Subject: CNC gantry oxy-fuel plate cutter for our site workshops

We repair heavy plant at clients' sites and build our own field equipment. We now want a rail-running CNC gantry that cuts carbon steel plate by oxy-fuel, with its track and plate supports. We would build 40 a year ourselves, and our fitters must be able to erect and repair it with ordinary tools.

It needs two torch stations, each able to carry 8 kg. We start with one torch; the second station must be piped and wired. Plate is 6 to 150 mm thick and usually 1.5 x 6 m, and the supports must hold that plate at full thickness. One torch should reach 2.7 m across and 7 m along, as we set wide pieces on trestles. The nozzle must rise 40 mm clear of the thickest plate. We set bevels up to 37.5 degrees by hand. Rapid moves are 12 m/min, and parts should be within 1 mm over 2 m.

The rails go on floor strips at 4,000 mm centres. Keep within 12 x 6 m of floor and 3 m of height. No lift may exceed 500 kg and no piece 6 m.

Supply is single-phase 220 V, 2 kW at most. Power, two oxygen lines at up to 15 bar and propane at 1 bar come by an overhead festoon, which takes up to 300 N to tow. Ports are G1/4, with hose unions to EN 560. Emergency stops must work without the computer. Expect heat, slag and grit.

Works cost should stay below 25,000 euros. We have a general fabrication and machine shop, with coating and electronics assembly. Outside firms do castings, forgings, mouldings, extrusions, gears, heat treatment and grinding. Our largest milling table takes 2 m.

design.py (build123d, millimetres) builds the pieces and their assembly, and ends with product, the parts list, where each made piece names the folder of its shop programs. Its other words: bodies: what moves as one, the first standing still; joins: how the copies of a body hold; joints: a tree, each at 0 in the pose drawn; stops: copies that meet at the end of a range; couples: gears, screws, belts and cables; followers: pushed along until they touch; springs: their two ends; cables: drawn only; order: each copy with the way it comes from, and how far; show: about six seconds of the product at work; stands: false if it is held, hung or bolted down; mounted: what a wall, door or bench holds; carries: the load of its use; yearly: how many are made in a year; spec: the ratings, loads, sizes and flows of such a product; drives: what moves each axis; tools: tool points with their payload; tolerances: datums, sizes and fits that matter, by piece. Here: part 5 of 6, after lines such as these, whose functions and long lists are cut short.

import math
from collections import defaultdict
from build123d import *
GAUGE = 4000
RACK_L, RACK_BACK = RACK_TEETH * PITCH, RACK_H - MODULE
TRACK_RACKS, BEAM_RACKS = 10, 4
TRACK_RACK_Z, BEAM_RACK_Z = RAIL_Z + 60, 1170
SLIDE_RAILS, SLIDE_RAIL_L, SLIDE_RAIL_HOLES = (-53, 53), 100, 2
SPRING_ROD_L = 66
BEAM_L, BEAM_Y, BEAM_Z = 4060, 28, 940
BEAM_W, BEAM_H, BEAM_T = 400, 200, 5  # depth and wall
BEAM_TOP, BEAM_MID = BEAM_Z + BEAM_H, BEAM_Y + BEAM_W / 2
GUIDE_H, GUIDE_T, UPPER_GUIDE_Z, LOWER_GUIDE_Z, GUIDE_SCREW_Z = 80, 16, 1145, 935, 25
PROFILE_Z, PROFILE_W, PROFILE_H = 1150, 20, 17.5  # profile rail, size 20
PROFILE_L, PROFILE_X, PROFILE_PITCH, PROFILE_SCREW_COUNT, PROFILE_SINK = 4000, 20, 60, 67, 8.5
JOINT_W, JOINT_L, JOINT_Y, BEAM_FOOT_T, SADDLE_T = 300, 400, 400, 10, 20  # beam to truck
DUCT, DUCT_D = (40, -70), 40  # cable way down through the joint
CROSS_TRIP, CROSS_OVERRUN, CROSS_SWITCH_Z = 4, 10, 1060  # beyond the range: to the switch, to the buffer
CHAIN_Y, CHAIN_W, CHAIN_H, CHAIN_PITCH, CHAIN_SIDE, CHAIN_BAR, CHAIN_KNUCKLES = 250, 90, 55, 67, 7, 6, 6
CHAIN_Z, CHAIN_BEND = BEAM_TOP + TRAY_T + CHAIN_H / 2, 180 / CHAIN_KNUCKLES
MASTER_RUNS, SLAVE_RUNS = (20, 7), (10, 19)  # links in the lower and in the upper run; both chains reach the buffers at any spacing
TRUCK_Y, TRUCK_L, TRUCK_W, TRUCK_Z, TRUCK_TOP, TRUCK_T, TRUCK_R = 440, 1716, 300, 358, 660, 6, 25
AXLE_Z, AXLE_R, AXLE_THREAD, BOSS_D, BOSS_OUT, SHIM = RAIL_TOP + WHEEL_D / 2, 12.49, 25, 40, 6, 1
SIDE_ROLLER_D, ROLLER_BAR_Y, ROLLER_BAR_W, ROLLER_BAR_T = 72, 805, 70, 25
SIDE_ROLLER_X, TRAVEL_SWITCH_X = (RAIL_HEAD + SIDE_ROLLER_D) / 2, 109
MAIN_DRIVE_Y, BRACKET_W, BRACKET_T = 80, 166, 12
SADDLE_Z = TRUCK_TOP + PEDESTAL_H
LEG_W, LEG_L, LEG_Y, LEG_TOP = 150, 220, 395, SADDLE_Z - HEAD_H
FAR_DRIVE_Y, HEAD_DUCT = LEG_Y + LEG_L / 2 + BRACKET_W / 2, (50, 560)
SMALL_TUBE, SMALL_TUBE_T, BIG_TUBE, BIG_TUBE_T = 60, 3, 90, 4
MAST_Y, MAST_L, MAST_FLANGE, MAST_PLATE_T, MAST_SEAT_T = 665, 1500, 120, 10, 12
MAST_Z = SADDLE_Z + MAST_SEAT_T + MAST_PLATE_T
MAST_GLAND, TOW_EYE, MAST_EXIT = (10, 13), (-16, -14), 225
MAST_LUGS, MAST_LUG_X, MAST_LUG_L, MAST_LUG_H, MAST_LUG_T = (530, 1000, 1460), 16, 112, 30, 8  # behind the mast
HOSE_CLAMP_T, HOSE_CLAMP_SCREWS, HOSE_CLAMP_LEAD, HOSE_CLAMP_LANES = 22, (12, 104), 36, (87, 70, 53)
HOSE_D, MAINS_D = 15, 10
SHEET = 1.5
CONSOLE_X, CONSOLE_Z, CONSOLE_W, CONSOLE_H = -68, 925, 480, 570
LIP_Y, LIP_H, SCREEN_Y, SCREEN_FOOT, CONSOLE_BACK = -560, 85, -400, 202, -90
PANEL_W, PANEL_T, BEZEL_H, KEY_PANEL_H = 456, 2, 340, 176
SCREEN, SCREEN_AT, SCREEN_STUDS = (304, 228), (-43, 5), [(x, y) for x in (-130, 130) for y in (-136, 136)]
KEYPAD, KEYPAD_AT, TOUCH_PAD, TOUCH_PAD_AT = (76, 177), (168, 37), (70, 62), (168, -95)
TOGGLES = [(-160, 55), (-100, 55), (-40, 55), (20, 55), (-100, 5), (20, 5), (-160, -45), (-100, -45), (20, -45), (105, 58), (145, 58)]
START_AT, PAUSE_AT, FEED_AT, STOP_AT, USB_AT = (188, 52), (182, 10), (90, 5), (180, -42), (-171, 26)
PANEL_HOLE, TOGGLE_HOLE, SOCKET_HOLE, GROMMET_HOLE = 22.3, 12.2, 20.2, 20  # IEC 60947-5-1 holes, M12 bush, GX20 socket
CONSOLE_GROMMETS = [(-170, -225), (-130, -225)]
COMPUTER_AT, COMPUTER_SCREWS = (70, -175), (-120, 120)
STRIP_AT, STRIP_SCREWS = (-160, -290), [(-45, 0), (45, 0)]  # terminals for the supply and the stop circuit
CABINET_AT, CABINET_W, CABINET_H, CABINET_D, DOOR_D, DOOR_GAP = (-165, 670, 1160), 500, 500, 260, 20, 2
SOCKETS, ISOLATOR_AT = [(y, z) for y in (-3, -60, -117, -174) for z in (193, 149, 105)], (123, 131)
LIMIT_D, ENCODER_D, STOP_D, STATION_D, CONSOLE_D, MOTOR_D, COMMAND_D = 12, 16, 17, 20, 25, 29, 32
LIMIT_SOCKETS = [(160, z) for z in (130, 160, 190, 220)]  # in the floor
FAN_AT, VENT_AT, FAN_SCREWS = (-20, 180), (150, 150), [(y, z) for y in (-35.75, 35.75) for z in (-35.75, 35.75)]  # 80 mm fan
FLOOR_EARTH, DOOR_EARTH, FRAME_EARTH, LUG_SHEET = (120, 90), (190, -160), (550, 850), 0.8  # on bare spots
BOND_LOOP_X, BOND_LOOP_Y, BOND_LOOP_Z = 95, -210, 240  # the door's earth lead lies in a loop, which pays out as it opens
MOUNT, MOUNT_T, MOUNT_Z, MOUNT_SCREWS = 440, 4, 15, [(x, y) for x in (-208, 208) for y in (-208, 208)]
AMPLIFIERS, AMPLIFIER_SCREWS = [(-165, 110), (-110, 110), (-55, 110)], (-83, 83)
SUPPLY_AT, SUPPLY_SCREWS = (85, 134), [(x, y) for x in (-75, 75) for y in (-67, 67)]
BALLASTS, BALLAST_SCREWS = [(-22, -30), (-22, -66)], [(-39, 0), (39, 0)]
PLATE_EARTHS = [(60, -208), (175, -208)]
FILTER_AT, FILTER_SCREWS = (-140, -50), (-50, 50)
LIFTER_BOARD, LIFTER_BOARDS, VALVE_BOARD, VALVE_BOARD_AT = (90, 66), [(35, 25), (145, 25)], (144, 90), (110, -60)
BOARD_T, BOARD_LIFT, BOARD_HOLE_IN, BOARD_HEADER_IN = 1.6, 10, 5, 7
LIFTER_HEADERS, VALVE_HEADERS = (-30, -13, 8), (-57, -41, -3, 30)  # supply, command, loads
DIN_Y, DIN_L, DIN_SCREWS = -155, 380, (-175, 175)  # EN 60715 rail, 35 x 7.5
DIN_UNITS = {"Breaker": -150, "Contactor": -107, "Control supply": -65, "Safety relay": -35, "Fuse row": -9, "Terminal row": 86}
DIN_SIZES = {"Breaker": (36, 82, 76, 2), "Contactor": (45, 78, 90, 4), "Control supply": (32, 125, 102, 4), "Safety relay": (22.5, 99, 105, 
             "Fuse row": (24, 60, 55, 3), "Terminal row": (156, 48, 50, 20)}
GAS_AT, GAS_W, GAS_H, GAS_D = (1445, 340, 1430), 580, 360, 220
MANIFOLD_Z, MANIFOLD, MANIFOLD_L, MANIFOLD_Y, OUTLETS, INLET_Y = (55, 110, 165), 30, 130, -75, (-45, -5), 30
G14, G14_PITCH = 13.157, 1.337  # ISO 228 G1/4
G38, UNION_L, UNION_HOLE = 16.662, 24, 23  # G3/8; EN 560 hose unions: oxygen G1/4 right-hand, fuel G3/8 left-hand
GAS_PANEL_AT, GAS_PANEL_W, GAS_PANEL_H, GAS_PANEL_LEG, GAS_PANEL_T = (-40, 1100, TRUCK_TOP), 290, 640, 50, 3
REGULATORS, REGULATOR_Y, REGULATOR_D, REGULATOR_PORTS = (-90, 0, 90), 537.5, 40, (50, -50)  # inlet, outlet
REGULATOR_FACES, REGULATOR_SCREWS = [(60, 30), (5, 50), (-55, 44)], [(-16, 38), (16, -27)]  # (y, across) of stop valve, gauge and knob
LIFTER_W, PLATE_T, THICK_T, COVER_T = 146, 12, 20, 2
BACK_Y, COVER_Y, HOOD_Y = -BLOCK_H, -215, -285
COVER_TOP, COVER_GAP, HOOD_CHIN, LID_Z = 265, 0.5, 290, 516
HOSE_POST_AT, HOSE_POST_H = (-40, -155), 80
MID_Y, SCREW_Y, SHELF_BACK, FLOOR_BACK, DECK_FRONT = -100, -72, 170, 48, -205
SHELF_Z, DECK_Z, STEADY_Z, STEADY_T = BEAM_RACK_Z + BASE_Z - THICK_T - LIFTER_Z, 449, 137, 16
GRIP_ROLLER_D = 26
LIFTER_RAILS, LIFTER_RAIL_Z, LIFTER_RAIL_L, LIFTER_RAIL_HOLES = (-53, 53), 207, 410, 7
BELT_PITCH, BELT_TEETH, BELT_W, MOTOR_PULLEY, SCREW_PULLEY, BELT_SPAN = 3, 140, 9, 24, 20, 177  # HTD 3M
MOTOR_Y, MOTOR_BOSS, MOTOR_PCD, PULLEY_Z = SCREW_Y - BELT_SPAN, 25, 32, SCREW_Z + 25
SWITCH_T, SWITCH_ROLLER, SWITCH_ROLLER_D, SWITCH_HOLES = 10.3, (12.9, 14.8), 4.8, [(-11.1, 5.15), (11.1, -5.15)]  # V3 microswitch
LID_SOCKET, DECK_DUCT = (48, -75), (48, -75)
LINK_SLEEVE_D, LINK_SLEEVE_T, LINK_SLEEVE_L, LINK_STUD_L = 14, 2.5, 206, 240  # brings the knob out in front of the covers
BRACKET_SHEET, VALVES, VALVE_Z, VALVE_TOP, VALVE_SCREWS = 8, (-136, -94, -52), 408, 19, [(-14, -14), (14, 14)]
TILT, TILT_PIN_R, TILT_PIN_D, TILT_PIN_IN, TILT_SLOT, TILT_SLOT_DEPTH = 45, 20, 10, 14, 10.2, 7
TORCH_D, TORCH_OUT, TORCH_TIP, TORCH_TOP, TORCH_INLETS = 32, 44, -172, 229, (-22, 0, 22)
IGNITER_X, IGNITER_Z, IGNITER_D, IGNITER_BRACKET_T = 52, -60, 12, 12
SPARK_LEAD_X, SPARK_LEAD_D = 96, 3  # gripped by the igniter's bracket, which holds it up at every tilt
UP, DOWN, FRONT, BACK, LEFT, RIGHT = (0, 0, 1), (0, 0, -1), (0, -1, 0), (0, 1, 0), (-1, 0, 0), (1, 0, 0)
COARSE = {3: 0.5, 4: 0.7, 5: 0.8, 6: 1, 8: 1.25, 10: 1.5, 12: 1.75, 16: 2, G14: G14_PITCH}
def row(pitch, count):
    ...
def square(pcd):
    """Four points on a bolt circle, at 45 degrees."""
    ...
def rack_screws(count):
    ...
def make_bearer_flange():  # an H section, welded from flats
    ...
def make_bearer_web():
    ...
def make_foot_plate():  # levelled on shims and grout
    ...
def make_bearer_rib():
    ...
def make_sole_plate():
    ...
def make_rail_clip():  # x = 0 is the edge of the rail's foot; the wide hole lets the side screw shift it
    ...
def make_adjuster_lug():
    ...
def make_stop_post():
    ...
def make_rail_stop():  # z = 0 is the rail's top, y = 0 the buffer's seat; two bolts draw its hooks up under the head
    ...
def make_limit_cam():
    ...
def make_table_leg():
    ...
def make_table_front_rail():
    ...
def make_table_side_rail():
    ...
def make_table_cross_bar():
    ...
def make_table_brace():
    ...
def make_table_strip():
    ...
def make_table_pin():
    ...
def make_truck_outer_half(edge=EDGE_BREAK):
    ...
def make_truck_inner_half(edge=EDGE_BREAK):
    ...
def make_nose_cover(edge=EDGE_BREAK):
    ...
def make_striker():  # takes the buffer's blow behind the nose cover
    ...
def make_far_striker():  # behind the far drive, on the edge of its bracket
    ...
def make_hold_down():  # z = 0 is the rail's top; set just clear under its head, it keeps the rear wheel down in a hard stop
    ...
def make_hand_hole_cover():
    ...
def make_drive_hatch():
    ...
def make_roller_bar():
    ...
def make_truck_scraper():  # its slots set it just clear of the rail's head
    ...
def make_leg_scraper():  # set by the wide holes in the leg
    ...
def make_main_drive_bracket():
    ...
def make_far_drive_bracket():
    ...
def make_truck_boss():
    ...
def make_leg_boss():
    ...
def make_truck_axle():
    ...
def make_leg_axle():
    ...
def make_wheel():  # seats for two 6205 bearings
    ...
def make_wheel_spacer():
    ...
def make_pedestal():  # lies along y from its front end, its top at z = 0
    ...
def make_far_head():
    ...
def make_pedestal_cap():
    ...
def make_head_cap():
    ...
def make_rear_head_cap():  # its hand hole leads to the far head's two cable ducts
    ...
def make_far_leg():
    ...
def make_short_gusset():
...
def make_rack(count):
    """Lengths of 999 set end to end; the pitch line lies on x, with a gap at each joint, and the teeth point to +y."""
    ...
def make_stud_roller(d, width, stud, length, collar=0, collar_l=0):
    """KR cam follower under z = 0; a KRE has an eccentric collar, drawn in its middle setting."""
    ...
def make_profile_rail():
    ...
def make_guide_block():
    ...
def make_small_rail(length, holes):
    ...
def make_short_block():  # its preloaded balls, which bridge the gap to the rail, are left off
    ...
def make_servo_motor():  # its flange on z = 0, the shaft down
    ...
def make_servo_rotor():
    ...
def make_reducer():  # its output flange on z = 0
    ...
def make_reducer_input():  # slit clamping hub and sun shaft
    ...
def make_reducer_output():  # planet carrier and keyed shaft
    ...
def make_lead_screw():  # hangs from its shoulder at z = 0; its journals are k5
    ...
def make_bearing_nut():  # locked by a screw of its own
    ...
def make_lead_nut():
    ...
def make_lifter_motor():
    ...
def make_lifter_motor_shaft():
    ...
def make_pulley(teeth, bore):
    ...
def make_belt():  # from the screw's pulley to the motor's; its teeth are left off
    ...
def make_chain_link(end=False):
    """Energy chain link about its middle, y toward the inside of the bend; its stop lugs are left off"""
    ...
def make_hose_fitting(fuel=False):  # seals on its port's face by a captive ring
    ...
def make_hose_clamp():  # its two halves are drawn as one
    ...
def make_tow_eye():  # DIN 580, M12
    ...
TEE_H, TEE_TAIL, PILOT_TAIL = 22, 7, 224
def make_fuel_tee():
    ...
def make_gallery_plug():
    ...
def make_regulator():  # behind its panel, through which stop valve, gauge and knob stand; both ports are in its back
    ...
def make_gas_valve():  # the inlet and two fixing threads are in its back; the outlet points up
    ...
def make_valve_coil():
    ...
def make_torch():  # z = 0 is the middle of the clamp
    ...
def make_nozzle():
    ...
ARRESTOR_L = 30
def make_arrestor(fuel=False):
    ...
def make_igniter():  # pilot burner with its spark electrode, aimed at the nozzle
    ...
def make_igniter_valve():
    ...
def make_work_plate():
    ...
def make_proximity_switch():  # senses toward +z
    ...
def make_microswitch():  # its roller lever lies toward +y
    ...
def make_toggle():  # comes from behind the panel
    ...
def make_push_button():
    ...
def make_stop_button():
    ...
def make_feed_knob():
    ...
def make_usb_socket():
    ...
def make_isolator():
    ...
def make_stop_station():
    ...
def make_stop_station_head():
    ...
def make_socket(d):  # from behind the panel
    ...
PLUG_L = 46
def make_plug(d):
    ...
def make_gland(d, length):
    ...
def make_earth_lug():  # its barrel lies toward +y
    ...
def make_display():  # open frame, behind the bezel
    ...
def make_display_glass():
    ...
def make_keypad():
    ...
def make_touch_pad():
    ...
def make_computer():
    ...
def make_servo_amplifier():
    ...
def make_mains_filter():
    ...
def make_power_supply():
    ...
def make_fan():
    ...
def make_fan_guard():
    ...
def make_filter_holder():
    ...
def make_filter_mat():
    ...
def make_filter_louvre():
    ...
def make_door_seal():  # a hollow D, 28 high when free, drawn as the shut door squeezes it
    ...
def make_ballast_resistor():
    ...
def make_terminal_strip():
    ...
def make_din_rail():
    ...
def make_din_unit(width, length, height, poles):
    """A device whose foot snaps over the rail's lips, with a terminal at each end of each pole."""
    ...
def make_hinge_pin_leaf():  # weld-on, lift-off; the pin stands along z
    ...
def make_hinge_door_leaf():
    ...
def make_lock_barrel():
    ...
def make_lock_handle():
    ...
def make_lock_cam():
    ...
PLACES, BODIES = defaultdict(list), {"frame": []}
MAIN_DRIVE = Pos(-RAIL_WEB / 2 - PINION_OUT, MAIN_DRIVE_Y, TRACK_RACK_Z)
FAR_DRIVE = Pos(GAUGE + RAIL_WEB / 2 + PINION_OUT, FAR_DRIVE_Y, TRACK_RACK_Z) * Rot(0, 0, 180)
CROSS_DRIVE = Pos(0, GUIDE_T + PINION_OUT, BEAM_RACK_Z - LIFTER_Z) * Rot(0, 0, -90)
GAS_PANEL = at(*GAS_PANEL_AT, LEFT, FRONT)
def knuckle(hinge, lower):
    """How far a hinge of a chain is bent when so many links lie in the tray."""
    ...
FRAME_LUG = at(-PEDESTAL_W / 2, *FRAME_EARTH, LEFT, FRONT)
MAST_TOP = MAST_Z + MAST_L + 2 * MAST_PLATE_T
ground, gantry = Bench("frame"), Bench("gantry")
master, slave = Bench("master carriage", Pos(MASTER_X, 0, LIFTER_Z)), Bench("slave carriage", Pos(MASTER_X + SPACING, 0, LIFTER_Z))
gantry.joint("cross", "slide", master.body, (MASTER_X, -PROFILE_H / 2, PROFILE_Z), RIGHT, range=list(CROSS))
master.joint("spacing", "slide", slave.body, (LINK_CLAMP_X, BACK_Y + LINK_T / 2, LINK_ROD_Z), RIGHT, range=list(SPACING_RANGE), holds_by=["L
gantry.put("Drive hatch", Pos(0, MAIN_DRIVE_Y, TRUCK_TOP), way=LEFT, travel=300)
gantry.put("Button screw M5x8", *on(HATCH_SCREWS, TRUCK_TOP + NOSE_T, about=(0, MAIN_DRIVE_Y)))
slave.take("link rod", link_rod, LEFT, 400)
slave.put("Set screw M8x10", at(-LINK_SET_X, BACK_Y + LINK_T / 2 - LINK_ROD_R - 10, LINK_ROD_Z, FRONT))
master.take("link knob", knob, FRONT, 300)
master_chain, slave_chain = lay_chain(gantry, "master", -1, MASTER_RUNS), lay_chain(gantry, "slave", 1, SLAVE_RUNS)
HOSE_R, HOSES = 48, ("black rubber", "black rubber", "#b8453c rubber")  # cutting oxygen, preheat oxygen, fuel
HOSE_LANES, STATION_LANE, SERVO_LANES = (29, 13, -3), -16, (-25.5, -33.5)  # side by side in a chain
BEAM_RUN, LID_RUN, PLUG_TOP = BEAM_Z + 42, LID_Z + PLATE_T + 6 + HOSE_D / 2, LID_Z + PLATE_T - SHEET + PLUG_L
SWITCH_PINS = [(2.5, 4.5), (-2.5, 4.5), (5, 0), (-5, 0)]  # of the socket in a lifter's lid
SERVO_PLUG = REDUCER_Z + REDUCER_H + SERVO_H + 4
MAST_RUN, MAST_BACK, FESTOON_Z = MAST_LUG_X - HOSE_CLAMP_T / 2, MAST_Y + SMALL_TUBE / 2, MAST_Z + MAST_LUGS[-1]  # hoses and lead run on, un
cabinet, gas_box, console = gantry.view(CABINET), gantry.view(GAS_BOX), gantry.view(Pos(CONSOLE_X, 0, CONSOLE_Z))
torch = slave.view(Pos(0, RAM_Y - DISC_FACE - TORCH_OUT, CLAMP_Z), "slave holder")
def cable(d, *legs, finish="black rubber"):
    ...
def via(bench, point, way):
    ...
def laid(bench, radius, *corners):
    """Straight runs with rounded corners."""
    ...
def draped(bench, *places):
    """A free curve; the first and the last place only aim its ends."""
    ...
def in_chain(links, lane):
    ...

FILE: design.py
def plug_tail(socket):
    return cabinet.point(CABINET_W / 2 - SHEET + PLUG_L, *SOCKETS[socket])


def in_beam(d, socket, y, *corners):
    """From a plug of the cabinet in at the beam's open end."""
    x, tail, z = plug_tail(socket)
    return laid(gantry, 3.2 * d, (x, tail, z), (x, y, z), (-200, y, z), (-80, y, BEAM_RUN), *corners)


def limit_lead(socket, y, *corners):
    """From a plug under the cabinet, below its arm, and in at the beam's open end."""
    x, tail, z = cabinet.point(LIMIT_SOCKETS[socket][0], SHEET - PLUG_L - CABINET_H / 2, LIMIT_SOCKETS[socket][1])
    return laid(gantry, 13, (x, tail, z), (x, tail, z - 30), (x, y, z - 30), (-200, y, BEAM_RUN), *corners)


def lay_hoses():
    for k, (finish, clamped, depth) in enumerate(zip(HOSES, HOSE_CLAMP_LANES, MANIFOLD_Z)):
        feed, out = (gantry.view(GAS_PANEL).point(REGULATORS[k], REGULATOR_Y + y, -GAS_PANEL_T - REGULATOR_D - UNION_L) for y in REGULATOR_PORTS)
        y, z, lane = MAST_BACK + clamped, MAST_Z + MAST_LUGS[0] - 70 - 20 * k, GAS_AT[1] + 25 + 20 * k
        cable(HOSE_D, laid(gantry, HOSE_R, (MAST_RUN, y, FESTOON_Z + MAST_LUG_H / 2), (MAST_RUN, y, z), (110, feed[1], z), (110, *feed[1:]), feed), finish=finish)
        wall, barb = gas_box.point(GAS_W / 2, MANIFOLD_Y + OUTLETS[0], depth), SHEET + MANIFOLD + UNION_L - GAS_W / 2
        cable(HOSE_D, laid(gantry, HOSE_R, out, (160 - 20 * k, *out[1:]), (160 - 20 * k, lane, BEAM_TOP + HOSE_D / 2),
                           (wall[0] - 130, lane, BEAM_TOP + HOSE_D / 2), (wall[0] - 70, *wall[1:]), (wall[0] + 60, *wall[1:])),
              laid(gas_box, HOSE_R, (barb + 40, MANIFOLD_Y + INLET_Y, depth), (barb, MANIFOLD_Y + INLET_Y, depth)), finish=finish)
        for carriage, links, outlet, lane in ((master, master_chain, 0, HOSE_LANES[k]), (slave, slave_chain, 1, HOSE_LANES[2 - k])):
            start, y, valve = gas_box.point(SHEET - UNION_L - GAS_W / 2, MANIFOLD_Y + OUTLETS[outlet], depth), CHAIN_Y + lane, VALVES[k]
            drop, toward = start[0] + 155 + 60 * outlet + 18 * k, 1 if outlet else -1
            down = [(55, y, TOW_Z), (valve, y, TOW_Z)] if outlet else [(-40, y, TOW_Z), (85, y, TOW_Z), (85, y + 18, VALVE_Z)]
            cable(HOSE_D, laid(gantry, HOSE_R, start, (drop, *start[1:]), (drop, y, CHAIN_Z), (drop + 60 * toward, y, CHAIN_Z)), in_chain(links, lane),
                  laid(carriage, HOSE_R, *down, (valve, y + 18, VALVE_Z), (valve, SHELF_BACK + UNION_L, VALVE_Z)), finish=finish)
            step, rise = 16 * k, SHELF_BACK - 17
            over_lid = laid(carriage, HOSE_R, (valve, rise, VALVE_Z + VALVE_TOP + UNION_L), (valve, rise, LID_RUN), (valve, 85, LID_RUN), (step - 78, 0, LID_RUN),
                            (step - 23, -110, LID_RUN), (step - 23, HOSE_POST_AT[1], LID_RUN))
            front, inlet = HOOD_Y - 18 - step, TORCH_INLETS[2 - k]
            if outlet:
                end = draped(carriage, (step - 23, -155, LID_RUN), (step - 10, -255, 554), (45, front - 3, 515), (100, front, 400), (200, front, 170))
                end += draped(torch, (100, -step, 640), (205, -step, 410), (290, -step, 335), (305, -step, 275), (250, -step, 248), (150, -8 - step / 2, 282 + step / 2),
                              (inlet + 55, -step, 346 + step), (inlet, 0, 330 + step))
                end += laid(torch.view(Pos(inlet, 0, TORCH_TOP + TEE_H * (inlet < 0))), HOSE_R, (0, 0, ARRESTOR_L + UNION_L + 22), (0, 0, ARRESTOR_L + UNION_L))
            else:  # coiled on the post while the holder is empty; the blind plugs in their ends are left out
                coil = Pos(-90, HOOD_Y - 2 - 1.6 * step, 438) * Rot(0, 0, -50)  # slung round the hood's corner, where it clears the console
                ring = [tuple((coil * Rot(0, a, 0) * Pos(115, 0, 0)).position) for a in range(-30, 241, 45)]
                end = draped(carriage, (step - 23, -155, LID_RUN), (step - 40, -275, 560), *ring, (-80, -265, 575 + step), (-55, -170, 560 + step), (-50, -100, 540 + step))
            cable(HOSE_D, over_lid, end, finish=finish)
    tee, pilot = TORCH_TOP + TEE_TAIL, IGNITER_Z + PILOT_TAIL  # the igniter's gas branches off behind the fuel's arrestor
    cable(10, laid(torch, 32, (TORCH_INLETS[0], -13, tee), (TORCH_INLETS[0], -68, tee), (IGNITER_X, -68, pilot), (IGNITER_X, -13, pilot)))


def lay_cables():
    x, tail, z = plug_tail(2)
    (gland, y), lead, arch = MAST_GLAND, MAST_BACK + HOSE_CLAMP_LEAD, MAST_TOP + 150
    y += MAST_Y
    cable(MAINS_D, laid(gantry, 32, (MAST_RUN, lead, FESTOON_Z - MAST_LUG_H / 2), (MAST_RUN, lead, MAST_TOP + 20), (MAST_RUN, lead + 35, arch), (gland, y, arch), (gland, y, MAST_TOP - 50),
                        (gland, y - 4, z), (-110, y - 4, z), (-110, tail - 40, z), (x, tail - 40, z), (x, tail + PLUG_L + 8.5, z)))
    (command, z), (supply, _) = [(x, z + CONSOLE_H / 2) for x, z in CONSOLE_GROMMETS]
    cable(14, via(gantry, plug_tail(9), FRONT), laid(console, 45, (command, CONSOLE_BACK + 40, z), (command, -200, z), (COMPUTER_AT[0] - 110, -200, z - 20)))
    cable(8, via(gantry, plug_tail(10), FRONT), laid(console, 26, (supply, CONSOLE_BACK + 40, z), (supply, -140, z), (STRIP_AT[0], STRIP_AT[1] + 8, z), (STRIP_AT[0], STRIP_AT[1] + 8, SHEET + 20)))
    duct_y, plug_z = JOINT_Y + DUCT[1], TRACK_RACK_Z + SERVO_PLUG
    for k, (d, side) in enumerate(((8, 6), (7, -6))):  # motor and encoder cables
        y, main, far = duct_y + side, MAIN_DRIVE.position.X - 2 * side, FAR_DRIVE.position.X + side
        cable(d, in_beam(d, (11, 8)[k], y, (DUCT[0] - 6, y, BEAM_RUN), (DUCT[0] - 6, y, plug_z), (main, y - 100, plug_z), (main, MAIN_DRIVE_Y + 12, plug_z)))
        cable(d, in_beam(d, 7 - k, y - 35, (GAUGE - 400, y - 35, BEAM_RUN), (GAUGE - 250, y, BEAM_RUN), (GAUGE - DUCT[0], y, BEAM_RUN), (GAUGE - DUCT[0], y, SADDLE_Z - 70),
                         (far, HEAD_DUCT[1], LEG_TOP + 60), (far, FAR_DRIVE_Y - 6, plug_z + 4)))
        y, x = CHAIN_Y + SERVO_LANES[k], side + 6
        top = CROSS_DRIVE.position + (side, 22, SERVO_PLUG)
        cable(d, in_beam(d, 5 - k, y, (GAUGE / 2, y, BEAM_RUN), (GAUGE / 2, y, CHAIN_Z), (GAUGE / 2 - 100, y, CHAIN_Z)), in_chain(master_chain, SERVO_LANES[k]),
              laid(master, 3.2 * d, (-40, y, TOW_Z), (x, y, TOW_Z), (side, y - 80, top.Z), top))
    y = CHAIN_Y + STATION_LANE
    for socket, carriage, links, side, rise, corner in ((0, master, master_chain, -1, 0, 48), (1, slave, slave_chain, 1, 60, -30)):
        lane, rise, plug = y + 12 * (side > 0), GAUGE / 2 + rise, (*LID_SOCKET, PLUG_TOP)
        cable(10, in_beam(10, socket, lane, (rise, lane, BEAM_RUN), (rise, y, CHAIN_Z), (GAUGE / 2 + 120 * side, y, CHAIN_Z)), in_chain(links, STATION_LANE),
              laid(carriage, 32, (corner + 60 * side, y, TOW_Z), (corner, y, TOW_Z), (corner, 140, PLUG_TOP + 40), (*LID_SOCKET, PLUG_TOP + 40), plug))
        for x in VALVES:  # these leads and the igniter's are cores of the station cable, drawn from its plug
            coil = SHELF_BACK - 54
            cable(4, laid(carriage, 13, plug, (*LID_SOCKET, PLUG_TOP + 30), (60, 0, PLUG_TOP), (60, coil, VALVE_Z + 55), (x, coil, VALVE_Z + 55), (x, coil, VALVE_Z + 28)))
        pins, under = (*LID_SOCKET, LID_Z + 2), DECK_Z + THICK_T - 108.5
        cable(5, laid(carriage, 16, pins, (*LID_SOCKET, LID_Z - 25), (50, MOTOR_Y, LID_Z - 25), (50, MOTOR_Y, under - 22), (14, MOTOR_Y, under - 22), (14, MOTOR_Y, under)))
        tabs = [(switch * Pos(x, y, SWITCH_T / 2)).position for switch in SWITCHES for x, y in ((-9, -15), (21, 4.5))]
        for tab, pin in zip(tabs, SWITCH_PINS):
            cable(2, laid(carriage, 7, Vector(pins) + pin, Vector(*DECK_DUCT, tab.Z) + pin, tab))
    coil = (IGNITER_X + 11, 0, IGNITER_Z + 220)
    cable(4, via(slave, (*LID_SOCKET, PLUG_TOP), UP), draped(slave, (48, -75, 590), (70, -130, 605), (90, -230, 500), (95, -265, 400), (200, -265, 170)),
          draped(torch, (100, 14, 640), (205, 14, 410), (250, 14, 320), (215, 14, 250), (130, 14, 205), coil), via(torch, coil, LEFT))  # its slack hangs behind the hoses
    cable(SPARK_LEAD_D, laid(torch, 10, (coil[0], 0, coil[2] - 10), (SPARK_LEAD_X, 0, coil[2] - 10), (SPARK_LEAD_X, 0, IGNITER_Z - 18), (IGNITER_X + 32, 0, IGNITER_Z - 18)))
    for k, (end, switch) in enumerate(zip(row(2 * ROLLER_BAR_Y, 2), CROSS_SWITCHES)):  # limit leads
        y, low = duct_y + 5 * k - 2, TRUCK_TOP - 100
        cable(4, limit_lead(k, 150 + 5 * k, (0, 150 + 5 * k, BEAM_RUN), (DUCT[0] + 8, y, BEAM_RUN), (DUCT[0] + 8, y, low), (TRAVEL_SWITCH_X, TRUCK_Y + end, low),
                         (TRAVEL_SWITCH_X, TRUCK_Y + end, TRUCK_Z + 40)))
        x, y = GAUGE / 2 + switch, 130 + 5 * k
        cable(4, limit_lead(2 + k, y, (x - 60, y, BEAM_RUN), (x, y, CROSS_SWITCH_Z), (x, BEAM_Y + 40, CROSS_SWITCH_Z)))
    end = (GAUGE + BEAM_L) / 2
    cable(5, in_beam(5, 3, 142, (end - 170, 142, BEAM_RUN), (end - 60, BEAM_MID, BEAM_Z + BEAM_H / 2), (end, BEAM_MID, BEAM_Z + BEAM_H / 2)))


def wire_console():
    desk, bezel = console.view(DESK), console.view(BEZEL)
    back_z = PANEL_T - 45
    backs = [via(desk, (x, y + pole, -20), DOWN) for x, y in TOGGLES for pole in (-9, 0, 9)]
    backs += [via(desk, (x + pole, y, back_z), DOWN) for x, y in (START_AT, PAUSE_AT, FEED_AT) for pole in (-4, 4)] + [via(desk, (*FEED_AT, back_z), DOWN)]  # the last is the wiper
    backs += [laid(bezel, 0, (*place, PANEL_T), (*place, -15)) for place in (KEYPAD_AT, TOUCH_PAD_AT)]
    backs += [via(bezel, (*SCREEN_AT, -35), DOWN), via(console, (USB_AT[0], LIP_Y + 45, USB_AT[1]), BACK)]
    for back, x in zip(sorted(backs, key=lambda leg: leg[0][1]), row(4.5, len(backs))):
        cable(3, back, via(console, (COMPUTER_AT[0] + x, COMPUTER_AT[1] - 65, 35), BACK), finish="grey plastic")
    # Both channels of the stop button go by the terminal strip to the safety relay, not through the computer
    leads = [via(console, (COMPUTER_AT[0] - 110, COMPUTER_AT[1] - 50 - y, 25), LEFT) for y in (0, 6)] + [via(desk, (STOP_AT[0] + x, STOP_AT[1] + y, back_z), DOWN) for x, y in square(11)]
    for lead, x in zip(leads, row(11, 6)):
        cable(3, lead, via(console, (STRIP_AT[0] + x + 30, STRIP_AT[1] - 8, 60), LEFT), via(console, (STRIP_AT[0] + x, STRIP_AT[1] - 8, SHEET + 20), DOWN), finish="blue plastic")

def wire_cabinet():
    plate, wall = SHEET + MOUNT_Z + MOUNT_T, CABINET_W / 2 - SHEET

    def terminal(x, y, height):
        return [(x, y, plate + height)]

    def din(piece, x, end):
        length, height = DIN_SIZES[piece][1:3]
        return terminal(DIN_UNITS[piece] + x, DIN_Y + 0.38 * length * end, 0.7 * height)

    def socket(k):
        return [(wall - 8.5, *SOCKETS[k]), (wall - 30 - 8 * (k % 3), *SOCKETS[k])]

    def board(k, header):
        (x, y), size, headers = (LIFTER_BOARDS[k], LIFTER_BOARD, LIFTER_HEADERS) if k < 2 else (VALVE_BOARD_AT, VALVE_BOARD, VALVE_HEADERS)
        return terminal(x + headers[header] + 2.5, y + BOARD_HEADER_IN - size[1] / 2, BOARD_LIFT + BOARD_T + 3)

    def amplifier(k, x, y):
        return terminal(AMPLIFIERS[k][0] + 10 * x, AMPLIFIERS[k][1] + 35 * y, 142)

    def supply(y):
        return terminal(SUPPLY_AT[0] - 100, SUPPLY_AT[1] + y, 16)

    isolator = [[(wall - 43.5, ISOLATOR_AT[0] + y, ISOLATOR_AT[1]), (wall - 70, ISOLATOR_AT[0] + y, ISOLATOR_AT[1])] for y in (-5, 5)]
    line, load = (terminal(FILTER_AT[0] + x, FILTER_AT[1], 40) for x in (-30, 30))
    fan = [(FAN_AT[0] + 38, y - CABINET_H / 2, FAN_AT[1]) for y in (27, 60)]
    limits = [[(x, y - CABINET_H / 2, z) for y in (10, 45 + z / 10)] for x, z in LIMIT_SOCKETS]
    mains = [(socket(2), isolator[0]), (isolator[1], din("Breaker", -9, -1)), (din("Breaker", -9, 1), line), (load, din("Contactor", -17, 1)), (load, supply(35)),
             (load, din("Control supply", -12, 1)),
             *[(din("Contactor", -17, -1), amplifier(k, -1, 1)) for k in range(3)]]
    mains += [(amplifier(k, -1, -1), socket(n)) for k, n in enumerate((11, 7, 5))]
    users = [supply(-35), din("Control supply", 4, -1), fan, socket(9), socket(10), *limits, *[amplifier(k, 1, 1) for k in range(3)], *[board(k, 1) for k in range(3)]]
    control = [(din("Terminal row", x, -1), user) for x, user in zip(row(7.8, 20), users)]  # 0 V and signals
    control += [(din("Control supply", 12, -1), din("Fuse row", 0, -1)), (din("Fuse row", -8, 1), socket(10)), (din("Fuse row", 0, 1), fan),
                (din("Fuse row", 0, 1), din("Safety relay", -8, 1)), *[(din("Fuse row", 8, 1), limit) for limit in limits]]
    control += [(din("Safety relay", 3, 1), socket(10)), (socket(10), socket(3)), (socket(3), din("Safety relay", 8, 1))]  # both stop buttons in series
    control += [(amplifier(k, 1, -1), socket(n)) for k, n in enumerate((8, 6, 4))] + [(din("Contactor", 17, -1), board(k, 0)) for k in range(3)]
    control += [(din("Safety relay", 8, -1), din("Contactor", 6, 1)), (supply(-20), din("Contactor", 17, 1))]
    for k, (x, y) in enumerate(BALLASTS):
        control += [(board(k, 2), terminal(x + 28, y, 25)), (terminal(x - 28, y, 25), socket(k)), (board(k, 2), socket(k)), (board(2, 2 + k), socket(k))]
    (x, z), floor = FLOOR_EARTH, SHEET + 2.4 - CABINET_H / 2
    earth = [(socket(2), [(x, floor, z + 15)])]
    (plate_x, plate_y), (door_x, _), lug_z = *PLATE_EARTHS, plate + 2.4
    door_z = CABINET_D + DOOR_GAP + DOOR_D - SHEET - 2.4
    loop = [(u, BOND_LOOP_Y, v) for u, v in ((door_x, 200), (door_x, BOND_LOOP_Z), (BOND_LOOP_X, BOND_LOOP_Z), (BOND_LOOP_X, door_z), (BOND_LOOP_X + 20, door_z))]
    for bond in (laid(cabinet, 8, (x - 15, floor + 1, z), (plate_x, floor + 1, z), (plate_x, plate_y + 24, z - 25), (plate_x, plate_y + 24, lug_z), (plate_x, plate_y + 15, lug_z)),
                 laid(cabinet, 10, (door_x, plate_y + 15, lug_z), (door_x, plate_y + 30, lug_z), (door_x, plate_y + 30, 90), *loop)
                 + laid(cabinet.view(body="door"), 10, (door_x, BOND_LOOP_Y, door_z), (DOOR_EARTH[0], BOND_LOOP_Y, door_z), (DOOR_EARTH[0], DOOR_EARTH[1] - 15, door_z)),
                 via(cabinet, (x, -CABINET_H / 2 - 2.4, z - 15), DOWN) + via(gantry.view(FRAME_LUG), (0, 15, 2.4), FRONT)):  # to mounting plate, door and gantry
        cable(3, bond, finish="green plastic")
    for wires, d, level, finish in ((mains, 6, 205, "black plastic"), (control, 4, 246, "blue plastic"), (earth, 4, 215, "green plastic")):
        for a, b in wires:
            cable(d, laid(cabinet, 3.2 * d, *a, (*a[-1][:2], level), (*b[-1][:2], level), *b[::-1]), finish=finish)


lay_hoses()
lay_cables()
wire_console()
wire_cabinet()

# ---------------------------------------------------------------- assembly


def copies(piece, shape):
    return [place * shape for place in PLACES[piece]]


if __name__ == "__main__":
    assembly = Compound(children=[
        *copies("Bearer flange", make_bearer_flange()),  # Bearer flange
        *copies("Bearer web", make_bearer_web()),  # Bearer web
        *copies("Foot plate", make_foot_plate()),  # Foot plate
        *copies("Bearer rib", make_bearer_rib()),  # Bearer rib
        *copies("Sole plate", make_sole_plate()),  # Sole plate
        *copies("Adjuster lug", make_adjuster_lug()),  # Adjuster lug
        *copies("Stop post", make_stop_post()),  # Stop post
        *copies("Limit cam", make_limit_cam()),  # Limit cam
        *copies("Rail stop", make_rail_stop()),  # Rail stop
        *copies("Rail clip", make_rail_clip()),  # Rail clip
        *copies("Table leg", make_table_leg()),  # Table leg
        *copies("Table front rail", make_table_front_rail()),  # Table front rail
        *copies("Table side rail", make_table_side_rail()),  # Table side rail
        *copies("Table brace", make_table_brace()),  # Table brace
        *copies("Table cross bar", make_table_cross_bar()),  # Table cross bar
        *copies("Table strip", make_table_strip()),  # Table strip
        *copies("Table pin", make_table_pin()),  # Table pin
        *copies("Truck outer half", make_truck_outer_half()),  # Truck outer half
        *copies("Truck inner half", make_truck_inner_half()),  # Truck inner half
        *copies("Roller bar", make_roller_bar()),  # Roller bar
        *copies("Main drive bracket", make_main_drive_bracket()),  # Main drive bracket
        *copies("Far drive bracket", make_far_drive_bracket()),  # Far drive bracket
        *copies("Truck boss", make_truck_boss()),  # Truck boss
        *copies("Leg boss", make_leg_boss()),  # Leg boss
        *copies("Pedestal", make_pedestal()),  # Pedestal
        *copies("Far head", make_far_head()),  # Far head
        *copies("Pedestal cap", make_pedestal_cap()),  # Pedestal cap
        *copies("Head cap", make_head_cap()),  # Head cap
        *copies("Rear head cap", make_rear_head_cap()),  # Rear head cap
        *copies("Far leg", make_far_leg()),  # Far leg
        *copies("Short gusset", make_short_gusset()),  # Short gusset
        *copies("Long gusset", make_long_gusset()),  # Long gusset
        *copies("Saddle", make_saddle()),  # Saddle
        *copies("Beam foot", make_beam_foot()),  # Beam foot
        *copies("Cabinet arm", make_cabinet_arm()),  # Cabinet arm
        *copies("Mast", make_mast()),  # Mast
        *copies("Mast flange", make_mast_flange()),  # Mast flange
        *copies("Mast cap", make_mast_cap()),  # Mast cap
        *copies("Console post", make_console_post()),  # Console post
        *copies("Post cap", make_post_cap()),  # Post cap
        *copies("Console pan", make_console_pan()),  # Console pan
        *copies("Nose cover", make_nose_cover()),  # Nose cover
        *copies("Drive hatch", make_drive_hatch()),  # Drive hatch
        *copies("Hand hole cover", make_hand_hole_cover()),  # Hand hole cover
        *copies("Truck scraper", make_truck_scraper()),  # Truck scraper
        *copies("Leg scraper", make_leg_scraper()),  # Leg scraper
        *copies("Truck axle", make_truck_axle()),  # Truck axle
        *copies("Leg axle", make_leg_axle()),  # Leg axle
        *copies("Nut arm", make_nut_arm()),  # Nut arm
        *copies("Drive slide", make_drive_slide()),  # Drive slide
        *copies("Wheel", make_wheel()),  # Wheel
        *copies("Upper guide", make_upper_guide()),  # Upper guide
        *copies("Lower guide", make_lower_guide()),  # Lower guide
        *copies("Wheel spacer", make_wheel_spacer()),  # Wheel spacer
        *copies("Drive base", make_drive_base()),  # Drive base
        *copies("Spring post", make_spring_post()),  # Spring post
        *copies("Stop block", make_stop_block()),  # Stop block
        *copies("Link block", make_link_block()),  # Link block
        *copies("Link clamp", make_link_clamp()),  # Link clamp
        *copies("Link sleeve", make_link_sleeve()),  # Link sleeve
        *copies("Cross striker", make_cross_striker()),  # Cross striker
        *copies("Mesh spring", make_mesh_spring()),  # Mesh spring
        *copies("Pinion", make_pinion()),  # Pinion
        *copies("Beam front", make_beam_front()),  # Beam front
        *copies("Beam back", make_beam_back()),  # Beam back
        *copies("Beam top", make_beam_top()),  # Beam top
        *copies("Beam bottom", make_beam_bottom()),  # Beam bottom
        *copies("Diaphragm", make_diaphragm()),  # Diaphragm
        *copies("Beam end", make_beam_end()),  # Beam end
        *copies("Upper pad", make_upper_pad()),  # Upper pad
        *copies("Lower pad", make_lower_pad()),  # Lower pad
        *copies("Gas box post", make_gas_box_post()),  # Gas box post
        *copies("Gas box seat", make_gas_box_seat()),  # Gas box seat
        *copies("Stop rod", make_stop_rod()),  # Stop rod
        *copies("Bearing cap", make_bearing_cap()),  # Bearing cap
        *copies("Motor plate", make_motor_plate()),  # Motor plate
        *copies("Hose post", make_hose_post()),  # Hose post
        *copies("Chain tray", make_chain_tray()),  # Chain tray
        *copies("Heat shield", make_heat_shield()),  # Heat shield
        *copies("Mounting plate", make_mounting_plate()),  # Mounting plate
        *copies("Carriage plate", make_carriage_plate()),  # Carriage plate
        *copies("Middle plate", make_middle_plate()),  # Middle plate
        *copies("Lifter floor", make_lifter_floor()),  # Lifter floor
        *copies("Lifter lid", make_lifter_lid()),  # Lifter lid
        *copies("Bearing deck", make_bearing_deck()),  # Bearing deck
        *copies("Steady block", make_steady_block()),  # Steady block
        *copies("Carriage shelf", make_carriage_shelf()),  # Carriage shelf
        *copies("Ram", make_ram()),  # Ram
        *copies("Ram yoke", make_ram_yoke()),  # Ram yoke
        *copies("Torch clamp", make_torch_clamp()),  # Torch clamp
        *copies("Igniter bracket", make_igniter_bracket()),  # Igniter bracket
        *copies("Link rod", make_link_rod()),  # Link rod
        *copies("Holder arm", make_holder_arm()),  # Holder arm
        *copies("Lifter cover", make_lifter_cover()),  # Lifter cover
        *copies("Screw cover", make_screw_cover()),  # Screw cover
        *copies("Hood front", make_hood_front()),  # Hood front
        *copies("Hood side", make_hood_side()),  # Hood side
        *copies("Master chain bracket", make_master_chain_bracket()),  # Master chain bracket
        *copies("Slave chain bracket", make_slave_chain_bracket()),  # Slave chain bracket
        *copies("Tow angle", make_tow_angle()),  # Tow angle
        *copies("Console front", make_console_front()),  # Console front
        *copies("Console side", make_console_side()),  # Console side
        *copies("Console floor", make_console_floor()),  # Console floor
        *copies("Console lid", make_console_lid()),  # Console lid
        *copies("Cabinet shell", make_cabinet_shell()),  # Cabinet shell
        *copies("Cabinet top", make_cabinet_top()),  # Cabinet top
        *copies("Cabinet floor", make_cabinet_floor()),  # Cabinet floor
        *copies("Cabinet door", make_cabinet_door()),  # Cabinet door
        *copies("Door frame", make_door_frame()),  # Door frame
        *copies("Screen bezel", make_screen_bezel()),  # Screen bezel
        *copies("Key panel", make_key_panel()),  # Key panel
        *copies("Gas box shell", make_gas_box_shell()),  # Gas box shell
        *copies("Gas box top", make_gas_box_top()),  # Gas box top
        *copies("Gas box floor", make_gas_box_floor()),  # Gas box floor
        *copies("Gas box lid", make_gas_box_lid()),  # Gas box lid
        *copies("Manifold", make_manifold()),  # Manifold
        *copies("Lifter board", make_lifter_board()),  # Lifter board
        *copies("Valve board", make_valve_board()),  # Valve board
        *copies("Striker", make_striker()),  # Striker
        *copies("Far striker", make_far_striker()),  # Far striker
        *copies("Hold-down", make_hold_down()),  # Hold-down
        *copies("Stop pad", make_stop_pad()),  # Stop pad
        *copies("Arm strip", make_arm_strip()),  # Arm strip
        *copies("Mast seat", make_mast_seat()),  # Mast seat
        *copies("Mast head", make_mast_head()),  # Mast head
        *copies("Mast lug", make_mast_lug()),  # Mast lug
        *copies("Gas panel", make_gas_panel()),  # Gas panel
        *copies("Quill", make_quill()),  # Quill
        *copies("Pinion guard", make_pinion_guard()),  # Pinion guard
        *copies("Rail", make_rail()),  # Rail
        *copies("Track rack", make_rack(TRACK_RACKS)),  # Track rack
        *copies("Beam rack", make_rack(BEAM_RACKS)),  # Beam rack
        *copies("Anchor", make_anchor()),  # Anchor
        *copies("Buffer", make_buffer()),  # Buffer
        *copies("Side roller", make_stud_roller(SIDE_ROLLER_D, 29, 24, 49)),  # Side roller
        *copies("Eccentric side roller", make_stud_roller(SIDE_ROLLER_D, 29, 24, 49, 28, 22)),  # Eccentric side roller
        *copies("Grip roller", make_stud_roller(GRIP_ROLLER_D, 12, 10, 23)),  # Grip roller
        *copies("Eccentric grip roller", make_stud_roller(GRIP_ROLLER_D, 12, 10, 23, 13, 10)),  # Eccentric grip roller
        *copies("Profile rail", make_profile_rail()),  # Profile rail
        *copies("Guide block", make_guide_block()),  # Guide block
        *copies("Slide rail", make_small_rail(SLIDE_RAIL_L, SLIDE_RAIL_HOLES)),  # Slide rail
        *copies("Slide block", make_short_block()),  # Slide block
        *copies("Lifter rail", make_small_rail(LIFTER_RAIL_L, LIFTER_RAIL_HOLES)),  # Lifter rail
        *copies("Lifter block", make_short_block()),  # Lifter block
        *copies("Servo motor", make_servo_motor()),  # Servo motor
        *copies("Servo rotor", make_servo_rotor()),  # Servo rotor
        *copies("Reducer", make_reducer()),  # Reducer
        *copies("Reducer input", make_reducer_input()),  # Reducer input
        *copies("Reducer output", make_reducer_output()),  # Reducer output
        *copies("Key", make_key()),  # Key
        *copies("Slide screw", make_shoulder_screw(8, 20, 6, 11, 13, 5.5)),  # Slide screw
        *copies("Wheel bearing inner", make_inner_ring(25, 52, 15)),  # Wheel bearing inner
        *copies("Wheel bearing outer", make_outer_ring(25, 52, 15)),  # Wheel bearing outer
        *copies("Pinion bearing inner", make_inner_ring(25, 47, 12)),  # Pinion bearing inner
        *copies("Pinion bearing outer", make_outer_ring(25, 47, 12)),  # Pinion bearing outer
        *copies("Screw bearing inner", make_inner_ring(12, 28, 8)),  # Screw bearing inner
        *copies("Screw bearing outer", make_outer_ring(12, 28, 8)),  # Screw bearing outer
        *copies("Steady bearing inner", make_inner_ring(10, 26, 8)),  # Steady bearing inner
        *copies("Steady bearing outer", make_outer_ring(10, 26, 8)),  # Steady bearing outer
        *copies("Lead screw", make_lead_screw()),  # Lead screw
        *copies("Lead nut", make_lead_nut()),  # Lead nut
        *copies("Bearing nut", make_bearing_nut()),  # Bearing nut
        *copies("Pinion needle bearing", make_ring(30.02, 37, 20)),  # Pinion needle bearing
        *copies("Axle shim", make_ring(25.1, 35, SHIM)),  # Axle shim
        *copies("Guide shim", make_guide_shim()),  # Guide shim
        *copies("Edge trim", make_edge_trim()),  # Edge trim
        *copies("Lifter motor", make_lifter_motor()),  # Lifter motor
        *copies("Lifter motor shaft", make_lifter_motor_shaft()),  # Lifter motor shaft
        *copies("Motor pulley", make_pulley(MOTOR_PULLEY, 8)),  # Motor pulley
        *copies("Screw pulley", make_pulley(SCREW_PULLEY, 10)),  # Screw pulley
        *copies("Belt", make_belt()),  # Belt
        *copies("Chain link", make_chain_link()),  # Chain link
        *copies("Chain end link", make_chain_link(end=True)),  # Chain end link
        *copies("Link knob", make_star_knob(LINK_STUD_L)),  # Link knob
        *copies("Tilt knob", make_star_knob(130)),  # Tilt knob
        *copies("Clamp knob", make_clamp_knob()),  # Clamp knob
        *copies("Torch", make_torch()),  # Torch
        *copies("Nozzle", make_nozzle()),  # Nozzle
        *copies("Arrestor", make_arrestor()),  # Arrestor
        *copies("Fuel arrestor", make_arrestor(fuel=True)),  # Fuel arrestor
        *copies("Igniter", make_igniter()),  # Igniter
        *copies("Igniter valve", make_igniter_valve()),  # Igniter valve
        *copies("Gas valve", make_gas_valve()),  # Gas valve
        *copies("Valve coil", make_valve_coil()),  # Valve coil
        *copies("Regulator", make_regulator()),  # Regulator
        *copies("Fuel regulator", make_regulator()),  # Fuel regulator
        *copies("Hose fitting", make_hose_fitting()),  # Hose fitting
        *copies("Fuel fitting", make_hose_fitting(fuel=True)),  # Fuel fitting
        *copies("Hose clamp", make_hose_clamp()),  # Hose clamp
        *copies("Tow eye", make_tow_eye()),  # Tow eye
        *copies("Fuel tee", make_fuel_tee()),  # Fuel tee
        *copies("Gallery plug", make_gallery_plug()),  # Gallery plug
        *copies("Work plate", make_work_plate()),  # Work plate
        *copies("Proximity switch", make_proximity_switch()),  # Proximity switch
        *copies("Microswitch", make_microswitch()),  # Microswitch
        *copies("Toggle", make_toggle()),  # Toggle
        *copies("Toggle nut", make_nut(12, 2.5, 14)),  # Toggle nut
        *copies("Start button", make_push_button()),  # Start button
        *copies("Pause button", make_push_button()),  # Pause button
        *copies("Stop button", make_stop_button()),  # Stop button
        *copies("Feed knob", make_feed_knob()),  # Feed knob
        *copies("USB socket", make_usb_socket()),  # USB socket
        *copies("Isolator", make_isolator()),  # Isolator
        *copies("Panel nut", make_ring(22, 29, 6)),  # Panel nut
        *copies("Stop station", make_stop_station()),  # Stop station
        *copies("Stop station head", make_stop_station_head()),  # Stop station head
        *copies("Socket", make_socket(STATION_D)),  # Socket
        *copies("Socket nut", make_nut(20, 2, 23)),  # Socket nut
        *copies("Plug", make_plug(STATION_D)),  # Plug
        *copies("Limit socket", make_socket(LIMIT_D)),  # Limit socket
        *copies("Limit socket nut", make_nut(LIMIT_D, 2, LIMIT_D + 3)),  # Limit socket nut
        *copies("Limit plug", make_plug(LIMIT_D)),  # Limit plug
        *copies("Encoder socket", make_socket(ENCODER_D)),  # Encoder socket
        *copies("Encoder socket nut", make_nut(ENCODER_D, 2, ENCODER_D + 3)),  # Encoder socket nut
        *copies("Encoder plug", make_plug(ENCODER_D)),  # Encoder plug
        *copies("Stop socket", make_socket(STOP_D)),  # Stop socket
        *copies("Stop socket nut", make_nut(STOP_D, 2, STOP_D + 3)),  # Stop socket nut
        *copies("Stop plug", make_plug(STOP_D)),  # Stop plug
        *copies("Console socket", make_socket(CONSOLE_D)),  # Console socket
        *copies("Console socket nut", make_nut(CONSOLE_D, 2, CONSOLE_D + 3)),  # Console socket nut
        *copies("Console plug", make_plug(CONSOLE_D)),  # Console plug
        *copies("Motor socket", make_socket(MOTOR_D)),  # Motor socket
        *copies("Motor socket nut", make_nut(MOTOR_D, 2, MOTOR_D + 3)),  # Motor socket nut
        *copies("Motor plug", make_plug(MOTOR_D)),  # Motor plug
        *copies("Command socket", make_socket(COMMAND_D)),  # Command socket
        *copies("Command socket nut", make_nut(COMMAND_D, 2, COMMAND_D + 3)),  # Command socket nut
        *copies("Command plug", make_plug(COMMAND_D)),  # Command plug
        *copies("Cabinet gland", make_gland(20, 28)),  # Cabinet gland
        *copies("Gland nut", make_nut(20, 6, 26)),  # Gland nut
        *copies("Earth lug", make_earth_lug()),  # Earth lug
        *copies("Mains gland", make_gland(16, 24)),  # Mains gland
        *copies("Mast grommet", make_grommet(DUCT_D, SMALL_TUBE_T, 36)),  # Mast grommet
        *copies("Duct sleeve", make_duct_sleeve()),  # Duct sleeve
        *copies("Fan guard", make_fan_guard()),  # Fan guard
        *copies("Filter holder", make_filter_holder()),  # Filter holder
        *copies("Filter mat", make_filter_mat()),  # Filter mat
        *copies("Filter louvre", make_filter_louvre()),  # Filter louvre
        *copies("Door seal", make_door_seal()),  # Door seal
        *copies("Grommet", make_grommet(GROMMET_HOLE, SHEET, 15)),  # Grommet
        *copies("Display", make_display()),  # Display
        *copies("Display glass", make_display_glass()),  # Display glass
        *copies("Keypad", make_keypad()),  # Keypad
        *copies("Touch pad", make_touch_pad()),  # Touch pad
        *copies("Computer", make_computer()),  # Computer
        *copies("Servo amplifier", make_servo_amplifier()),  # Servo amplifier
        *copies("Mains filter", make_mains_filter()),  # Mains filter
        *copies("Power supply", make_power_supply()),  # Power supply
        *copies("Fan", make_fan()),  # Fan
        *copies("DIN rail", make_din_rail()),  # DIN rail
        *copies("Breaker", make_din_unit(*DIN_SIZES["Breaker"])),  # Breaker
        *copies("Contactor", make_din_unit(*DIN_SIZES["Contactor"])),  # Contactor
        *copies("Safety relay", make_din_unit(*DIN_SIZES["Safety relay"])),  # Safety relay
        *copies("Terminal row", make_din_unit(*DIN_SIZES["Terminal row"])),  # Terminal row
        *copies("Control supply", make_din_unit(*DIN_SIZES["Control supply"])),  # Control supply
        *copies("Fuse row", make_din_unit(*DIN_SIZES["Fuse row"])),  # Fuse row
        *copies("Ballast resistor", make_ballast_resistor()),  # Ballast resistor
        *copies("Terminal strip", make_terminal_strip()),  # Terminal strip
        *copies("Hinge pin leaf", make_hinge_pin_leaf()),  # Hinge pin leaf
        *copies("Hinge door leaf", make_hinge_door_leaf()),  # Hinge door leaf
        *copies("Lock barrel", make_lock_barrel()),  # Lock barrel
        *copies("Lock handle", make_lock_handle()),  # Lock handle
        *copies("Lock cam", make_lock_cam()),  # Lock cam
        *copies("Lock nut", make_nut(19, 3, 22)),  # Lock nut
        *copies("Plate spacer", make_standoff(6, 10, MOUNT_Z, 0)),  # Plate spacer
        *copies("Board standoff", make_standoff(3, 5.5, BOARD_LIFT, 6)),  # Board standoff
        *copies("Keeper washer", make_ring(13, 37, 3)),  # Keeper washer
        *copies("End washer", make_ring(5.3, 18, 1.5)),  # End washer
        *copies("Washer M8", make_ring(8.4, 24, 2)),  # Washer M8
        *copies("Washer M12", make_ring(13, 24, 2.5)),  # Washer M12
        *copies("Washer M16", make_ring(17, 30, 3)),  # Washer M16
        *copies("Nut M4", make_nut(4, 3.2)),  # Nut M4
        *copies("Nut M8", make_nut(8, 6.8)),  # Nut M8
        *copies("Thin nut M8", make_nut(8, 4)),  # Thin nut M8
        *copies("Thin nut M10", make_nut(10, 5)),  # Thin nut M10
        *copies("Thin nut M12", make_nut(12, 6)),  # Thin nut M12
        *copies("Thin nut M24", make_nut(24, 12)),  # Thin nut M24
        *copies("Spring rod", make_threaded_rod(8, SPRING_ROD_L)),  # Spring rod
        *copies("Joint dowel", make_dowel(12, 30)),  # Joint dowel
        *copies("Tilt pin", make_dowel(TILT_PIN_D, 20)),  # Tilt pin
        *copies("Clinch stud", make_clinch_stud()),  # Clinch stud
        *copies("Tapping screw", make_tapping_screw()),  # Tapping screw
        *copies("Cap screw M3x6", make_cap_screw(3, 6)),  # Cap screw M3x6
        *copies("Cap screw M3x16", make_cap_screw(3, 16)),  # Cap screw M3x16
        *copies("Cap screw M4x10", make_cap_screw(4, 10)),  # Cap screw M4x10
        *copies("Cap screw M4x16", make_cap_screw(4, 16)),  # Cap screw M4x16
        *copies("Cap screw M4x40", make_cap_screw(4, 40)),  # Cap screw M4x40
        *copies("Cap screw M5x16", make_cap_screw(5, 16)),  # Cap screw M5x16
        *copies("Cap screw M5x18", make_cap_screw(5, 18)),  # Cap screw M5x18
        *copies("Cap screw M5x20", make_cap_screw(5, 20)),  # Cap screw M5x20
        *copies("Cap screw M6x16", make_cap_screw(6, 16)),  # Cap screw M6x16
        *copies("Cap screw M6x20", make_cap_screw(6, 20)),  # Cap screw M6x20
        *copies("Cap screw M6x25", make_cap_screw(6, 25)),  # Cap screw M6x25
        *copies("Cap screw M6x30", make_cap_screw(6, 30)),  # Cap screw M6x30
        *copies("Cap screw M8x25", make_cap_screw(8, 25)),  # Cap screw M8x25
        *copies("Cap screw M8x30", make_cap_screw(8, 30)),  # Cap screw M8x30
        *copies("Cap screw M8x45", make_cap_screw(8, 45)),  # Cap screw M8x45
        *copies("Cap screw M8x55", make_cap_screw(8, 55)),  # Cap screw M8x55
        *copies("Cap screw M8x65", make_cap_screw(8, 65)),  # Cap screw M8x65
        *copies("Button screw M4x6", make_button_screw(4, 6)),  # Button screw M4x6
        *copies("Button screw M4x10", make_button_screw(4, 10)),  # Button screw M4x10
        *copies("Button screw M5x8", make_button_screw(5, 8)),  # Button screw M5x8
        *copies("Button screw M5x12", make_button_screw(5, 12)),  # Button screw M5x12
        *copies("Button screw M5x16", make_button_screw(5, 16)),  # Button screw M5x16
        *copies("Button screw M6x8", make_button_screw(6, 8)),  # Button screw M6x8
        *copies("Button screw M6x10", make_button_screw(6, 10)),  # Button screw M6x10
        *copies("Button screw M6x12", make_button_screw(6, 12)),  # Button screw M6x12
        *copies("Button screw M6x30", make_button_screw(6, 30)),  # Button screw M6x30
        *copies("Bolt M8x16", make_bolt(8, 16)),  # Bolt M8x16
        *copies("Bolt M8x20", make_bolt(8, 20)),  # Bolt M8x20
        *copies("Bolt M12x25", make_bolt(12, 25)),  # Bolt M12x25
        *copies("Bolt M12x35", make_bolt(12, 35)),  # Bolt M12x35
        *copies("Bolt M10x45", make_bolt(10, 45)),  # Bolt M10x45
        *copies("Bolt M16x30", make_bolt(16, 30)),  # Bolt M16x30
        *copies("Set screw M4x5", make_set_screw(4, 5)),  # Set screw M4x5
        *copies("Set screw M5x10", make_set_screw(5, 10)),  # Set screw M5x10
        *copies("Set screw M8x10", make_set_screw(8, 10)),  # Set screw M8x10
    ])


# ---------------------------------------------------------------- product

MILD, SHEET_STEEL, ALLOY = "mild steel S235", "steel DC01", "aluminium 6061-T6"
RED, GREY, CREAM, DARK = "#ee3a32 paint", "#c9d6dc paint", "#f0eddf paint", "#34373c paint"
BLACK, OXIDE, SCALE = "#1f2022 paint", "#5b3f3a paint", "#6f747c paint"
SERVO = "AC servo motor 60 mm, 220 V 400 W, 3000 rpm, 1.27 N m, with multi-turn absolute encoder"
REDUCER = "planetary reducer 60 mm, 30:1, 40 N m, sealed"
GEAR_MOTOR = "DC gear motor 42 mm, planetary 14:1, 24 V 35 W, 2.8 A, 2.4 ohm, 420 rpm, 0.8 N m"
LEAD_SCREW = "lead screw Tr 16 x 4 with flanged bronze nut, thread 300 long, ends machined to order"
PROFILE_GUIDE = "profile rail and carriage 20, standard, 4000 long, 17.8 kN"
SLIDE_GUIDE = "profile rail and short carriage 15, preloaded, sealed, 100 long, 5.3 kN"
LIFTER_GUIDE = "profile rail and short carriage 15, preloaded, sealed, 410 long, 5.3 kN"
TORCH = "oxy-fuel machine cutting torch 32 mm with nozzle, 6 to 150 mm"
IGNITER = "automatic igniter with pilot valve, 24 V 8 W, propane 1.5 bar"
GAS_VALVE = "gas solenoid valve 2/2, G1/4, 24 V 8 W, closed at rest"
TOGGLE = "panel toggle switch, M12 bush, three positions, 10 A 250 V"
CHAIN = "energy chain 40 x 75, pitch 67, bend radius 125"
STOP_STATION = "emergency stop station, 2 NC"
DISPLAY = "open-frame display 15 inch, 24 V 15 W"
HINGE, LOCK = "lift-off hinge 50 x 40, weld-on", "quarter-turn cam lock 19 with key-locked wing handle"
FAN_FILTER = "fan filter 80 x 80 with louvre and G4 mat, IP54"


def male(d, pitch, z0, z1):
    return {"male": True, "d": d, "pitch": pitch, "from": [0, 0, z0], "to": [0, 0, z1]}


def female(d, pitch, start, way, depth):
    return {"male": False, "d": d, "pitch": pitch, "from": list(start), "to": [a + depth * b for a, b in zip(start, way)]}


def tapped(d, points, z, way, depth):
    return [female(d, COARSE[d], (x, y, z), way, depth) for x, y in points]


def rack_threads(count):
    return tapped(6, [(x, -RACK_BACK) for x in rack_screws(count)], 0, BACK, 16)


def unit(name, material, finish, grams, *threads, **more):
    return {"bought": name, "material": material, "finish": finish, "grams": grams, **({"threads": list(threads)} if threads else {}), **more}


def connector(kind, name, d, material, finish, grams):
    """A keyed panel socket, its nut and its plug."""
    return {f"{kind} socket": unit(f"keyed panel socket {name}", material, finish, grams, male(d, 1, 0, 13)),
            f"{kind} socket nut": unit(f"panel nut M{d}x1", "brass", "nickel", round(d / 8, 1), female(d, 1, (0, 0, 0), UP, 2)),
            f"{kind} plug": unit(f"keyed plug with cable clamp {name}", material, "black paint", 2 * grams, female(d, 1, (0, 0, 5), UP, 8))}


def all_of(*pieces):
    return [f"{piece}-{k + 1}" for piece in pieces for k in range(len(PLACES[piece]))]


def traverse(start, end):
    """The carriages' run between two places, counted in double pitches; at each, a link of both chains passes through the bend."""
    way = 1 if end > start else -1
    for step in range(start + way, end + way, way):
        move = {"cross": 2 * CHAIN_PITCH * step}
        for links, lower, side in ((master_chain, MASTER_RUNS[0], -1), (slave_chain, SLAVE_RUNS[0], 1)):
            move |= {link.body: knuckle(k, lower + side * step) - knuckle(k, lower) for k, link in enumerate(links)
                     if knuckle(k, lower + side * step) != knuckle(k, lower + side * (step - way))}
        yield {"move": move, "seconds": 0.1, "steady": True}

REGULATOR_THREADS = tapped(G14, [(0, y) for y in REGULATOR_PORTS], -REGULATOR_D, UP, 10) + tapped(5, REGULATOR_SCREWS, 0, DOWN, 12)
PROFILE_THREADS = [[PROFILE_X + x, GUIDE_T / 2, PROFILE_Z - UPPER_GUIDE_Z] for x in PROFILE_SCREWS]
LEFT_HAND = {"left": True}

product = {
    "name": "CNC gantry plate cutting machine",
    "yearly": 40,
    "pieces": {
        "Bearer flange": {"folder": "bearer_flange", "material": MILD, "finish": BLACK},
        "Bearer web": {"folder": "bearer_web", "material": MILD, "finish": BLACK},
        "Foot plate": {"folder": "foot_plate", "material": MILD, "finish": BLACK},
        "Bearer rib": {"folder": "bearer_rib", "material": MILD, "finish": BLACK},
        "Sole plate": {"folder": "sole_plate", "material": MILD, "finish": BLACK},
        "Adjuster lug": {"folder": "adjuster_lug", "material": MILD, "finish": BLACK},
        "Stop post": {"folder": "stop_post", "material": MILD, "finish": BLACK},
        "Limit cam": {"folder": "limit_cam", "material": MILD, "finish": BLACK},
        "Rail stop": {"folder": "rail_stop", "material": MILD, "finish": "blackened steel"},
        "Rail clip": {"folder": "rail_clip", "material": MILD, "finish": "blackened steel"},
        "Table leg": {"folder": "table_leg", "material": MILD, "finish": OXIDE},
        "Table front rail": {"folder": "table_front_rail", "material": MILD, "finish": OXIDE},
        "Table side rail": {"folder": "table_side_rail", "material": MILD, "finish": OXIDE},
        "Table brace": {"folder": "table_brace", "material": MILD, "finish": OXIDE},
        "Table cross bar": {"folder": "table_cross_bar", "material": MILD, "finish": SCALE},
        "Table strip": {"folder": "table_strip", "material": MILD, "finish": SCALE},
        "Table pin": {"folder": "table_pin", "material": MILD, "finish": SCALE},
        "Truck outer half": {"folder": "truck_outer_half", "material": MILD, "finish": RED},
        "Truck inner half": {"folder": "truck_inner_half", "material": MILD, "finish": RED},
        "Roller bar": {"folder": "roller_bar", "material": MILD, "finish": RED, "threads": [female(12, 1, (TRAVEL_SWITCH_X, 0, ROLLER_BAR_T / 2), DOWN, ROLLER_BAR_T)]},
        "Main drive bracket": {"folder": "main_drive_bracket", "material": MILD, "finish": RED},
        "Far drive bracket": {"folder": "far_drive_bracket", "material": MILD, "finish": RED},
        "Truck boss": {"folder": "truck_boss", "material": MILD, "finish": RED},
        "Leg boss": {"folder": "leg_boss", "material": MILD, "finish": RED},
        "Pedestal": {"folder": "pedestal", "material": MILD, "finish": RED},
        "Far head": {"folder": "far_head", "material": MILD, "finish": RED},
        "Pedestal cap": {"folder": "pedestal_cap", "material": MILD, "finish": RED},
        "Head cap": {"folder": "head_cap", "material": MILD, "finish": RED},
        "Rear head cap": {"folder": "rear_head_cap", "material": MILD, "finish": RED},
        "Far leg": {"folder": "far_leg", "material": MILD, "finish": RED},
        "Short gusset": {"folder": "short_gusset", "material": MILD, "finish": RED},
        "Long gusset": {"folder": "long_gusset", "material": MILD, "finish": RED},
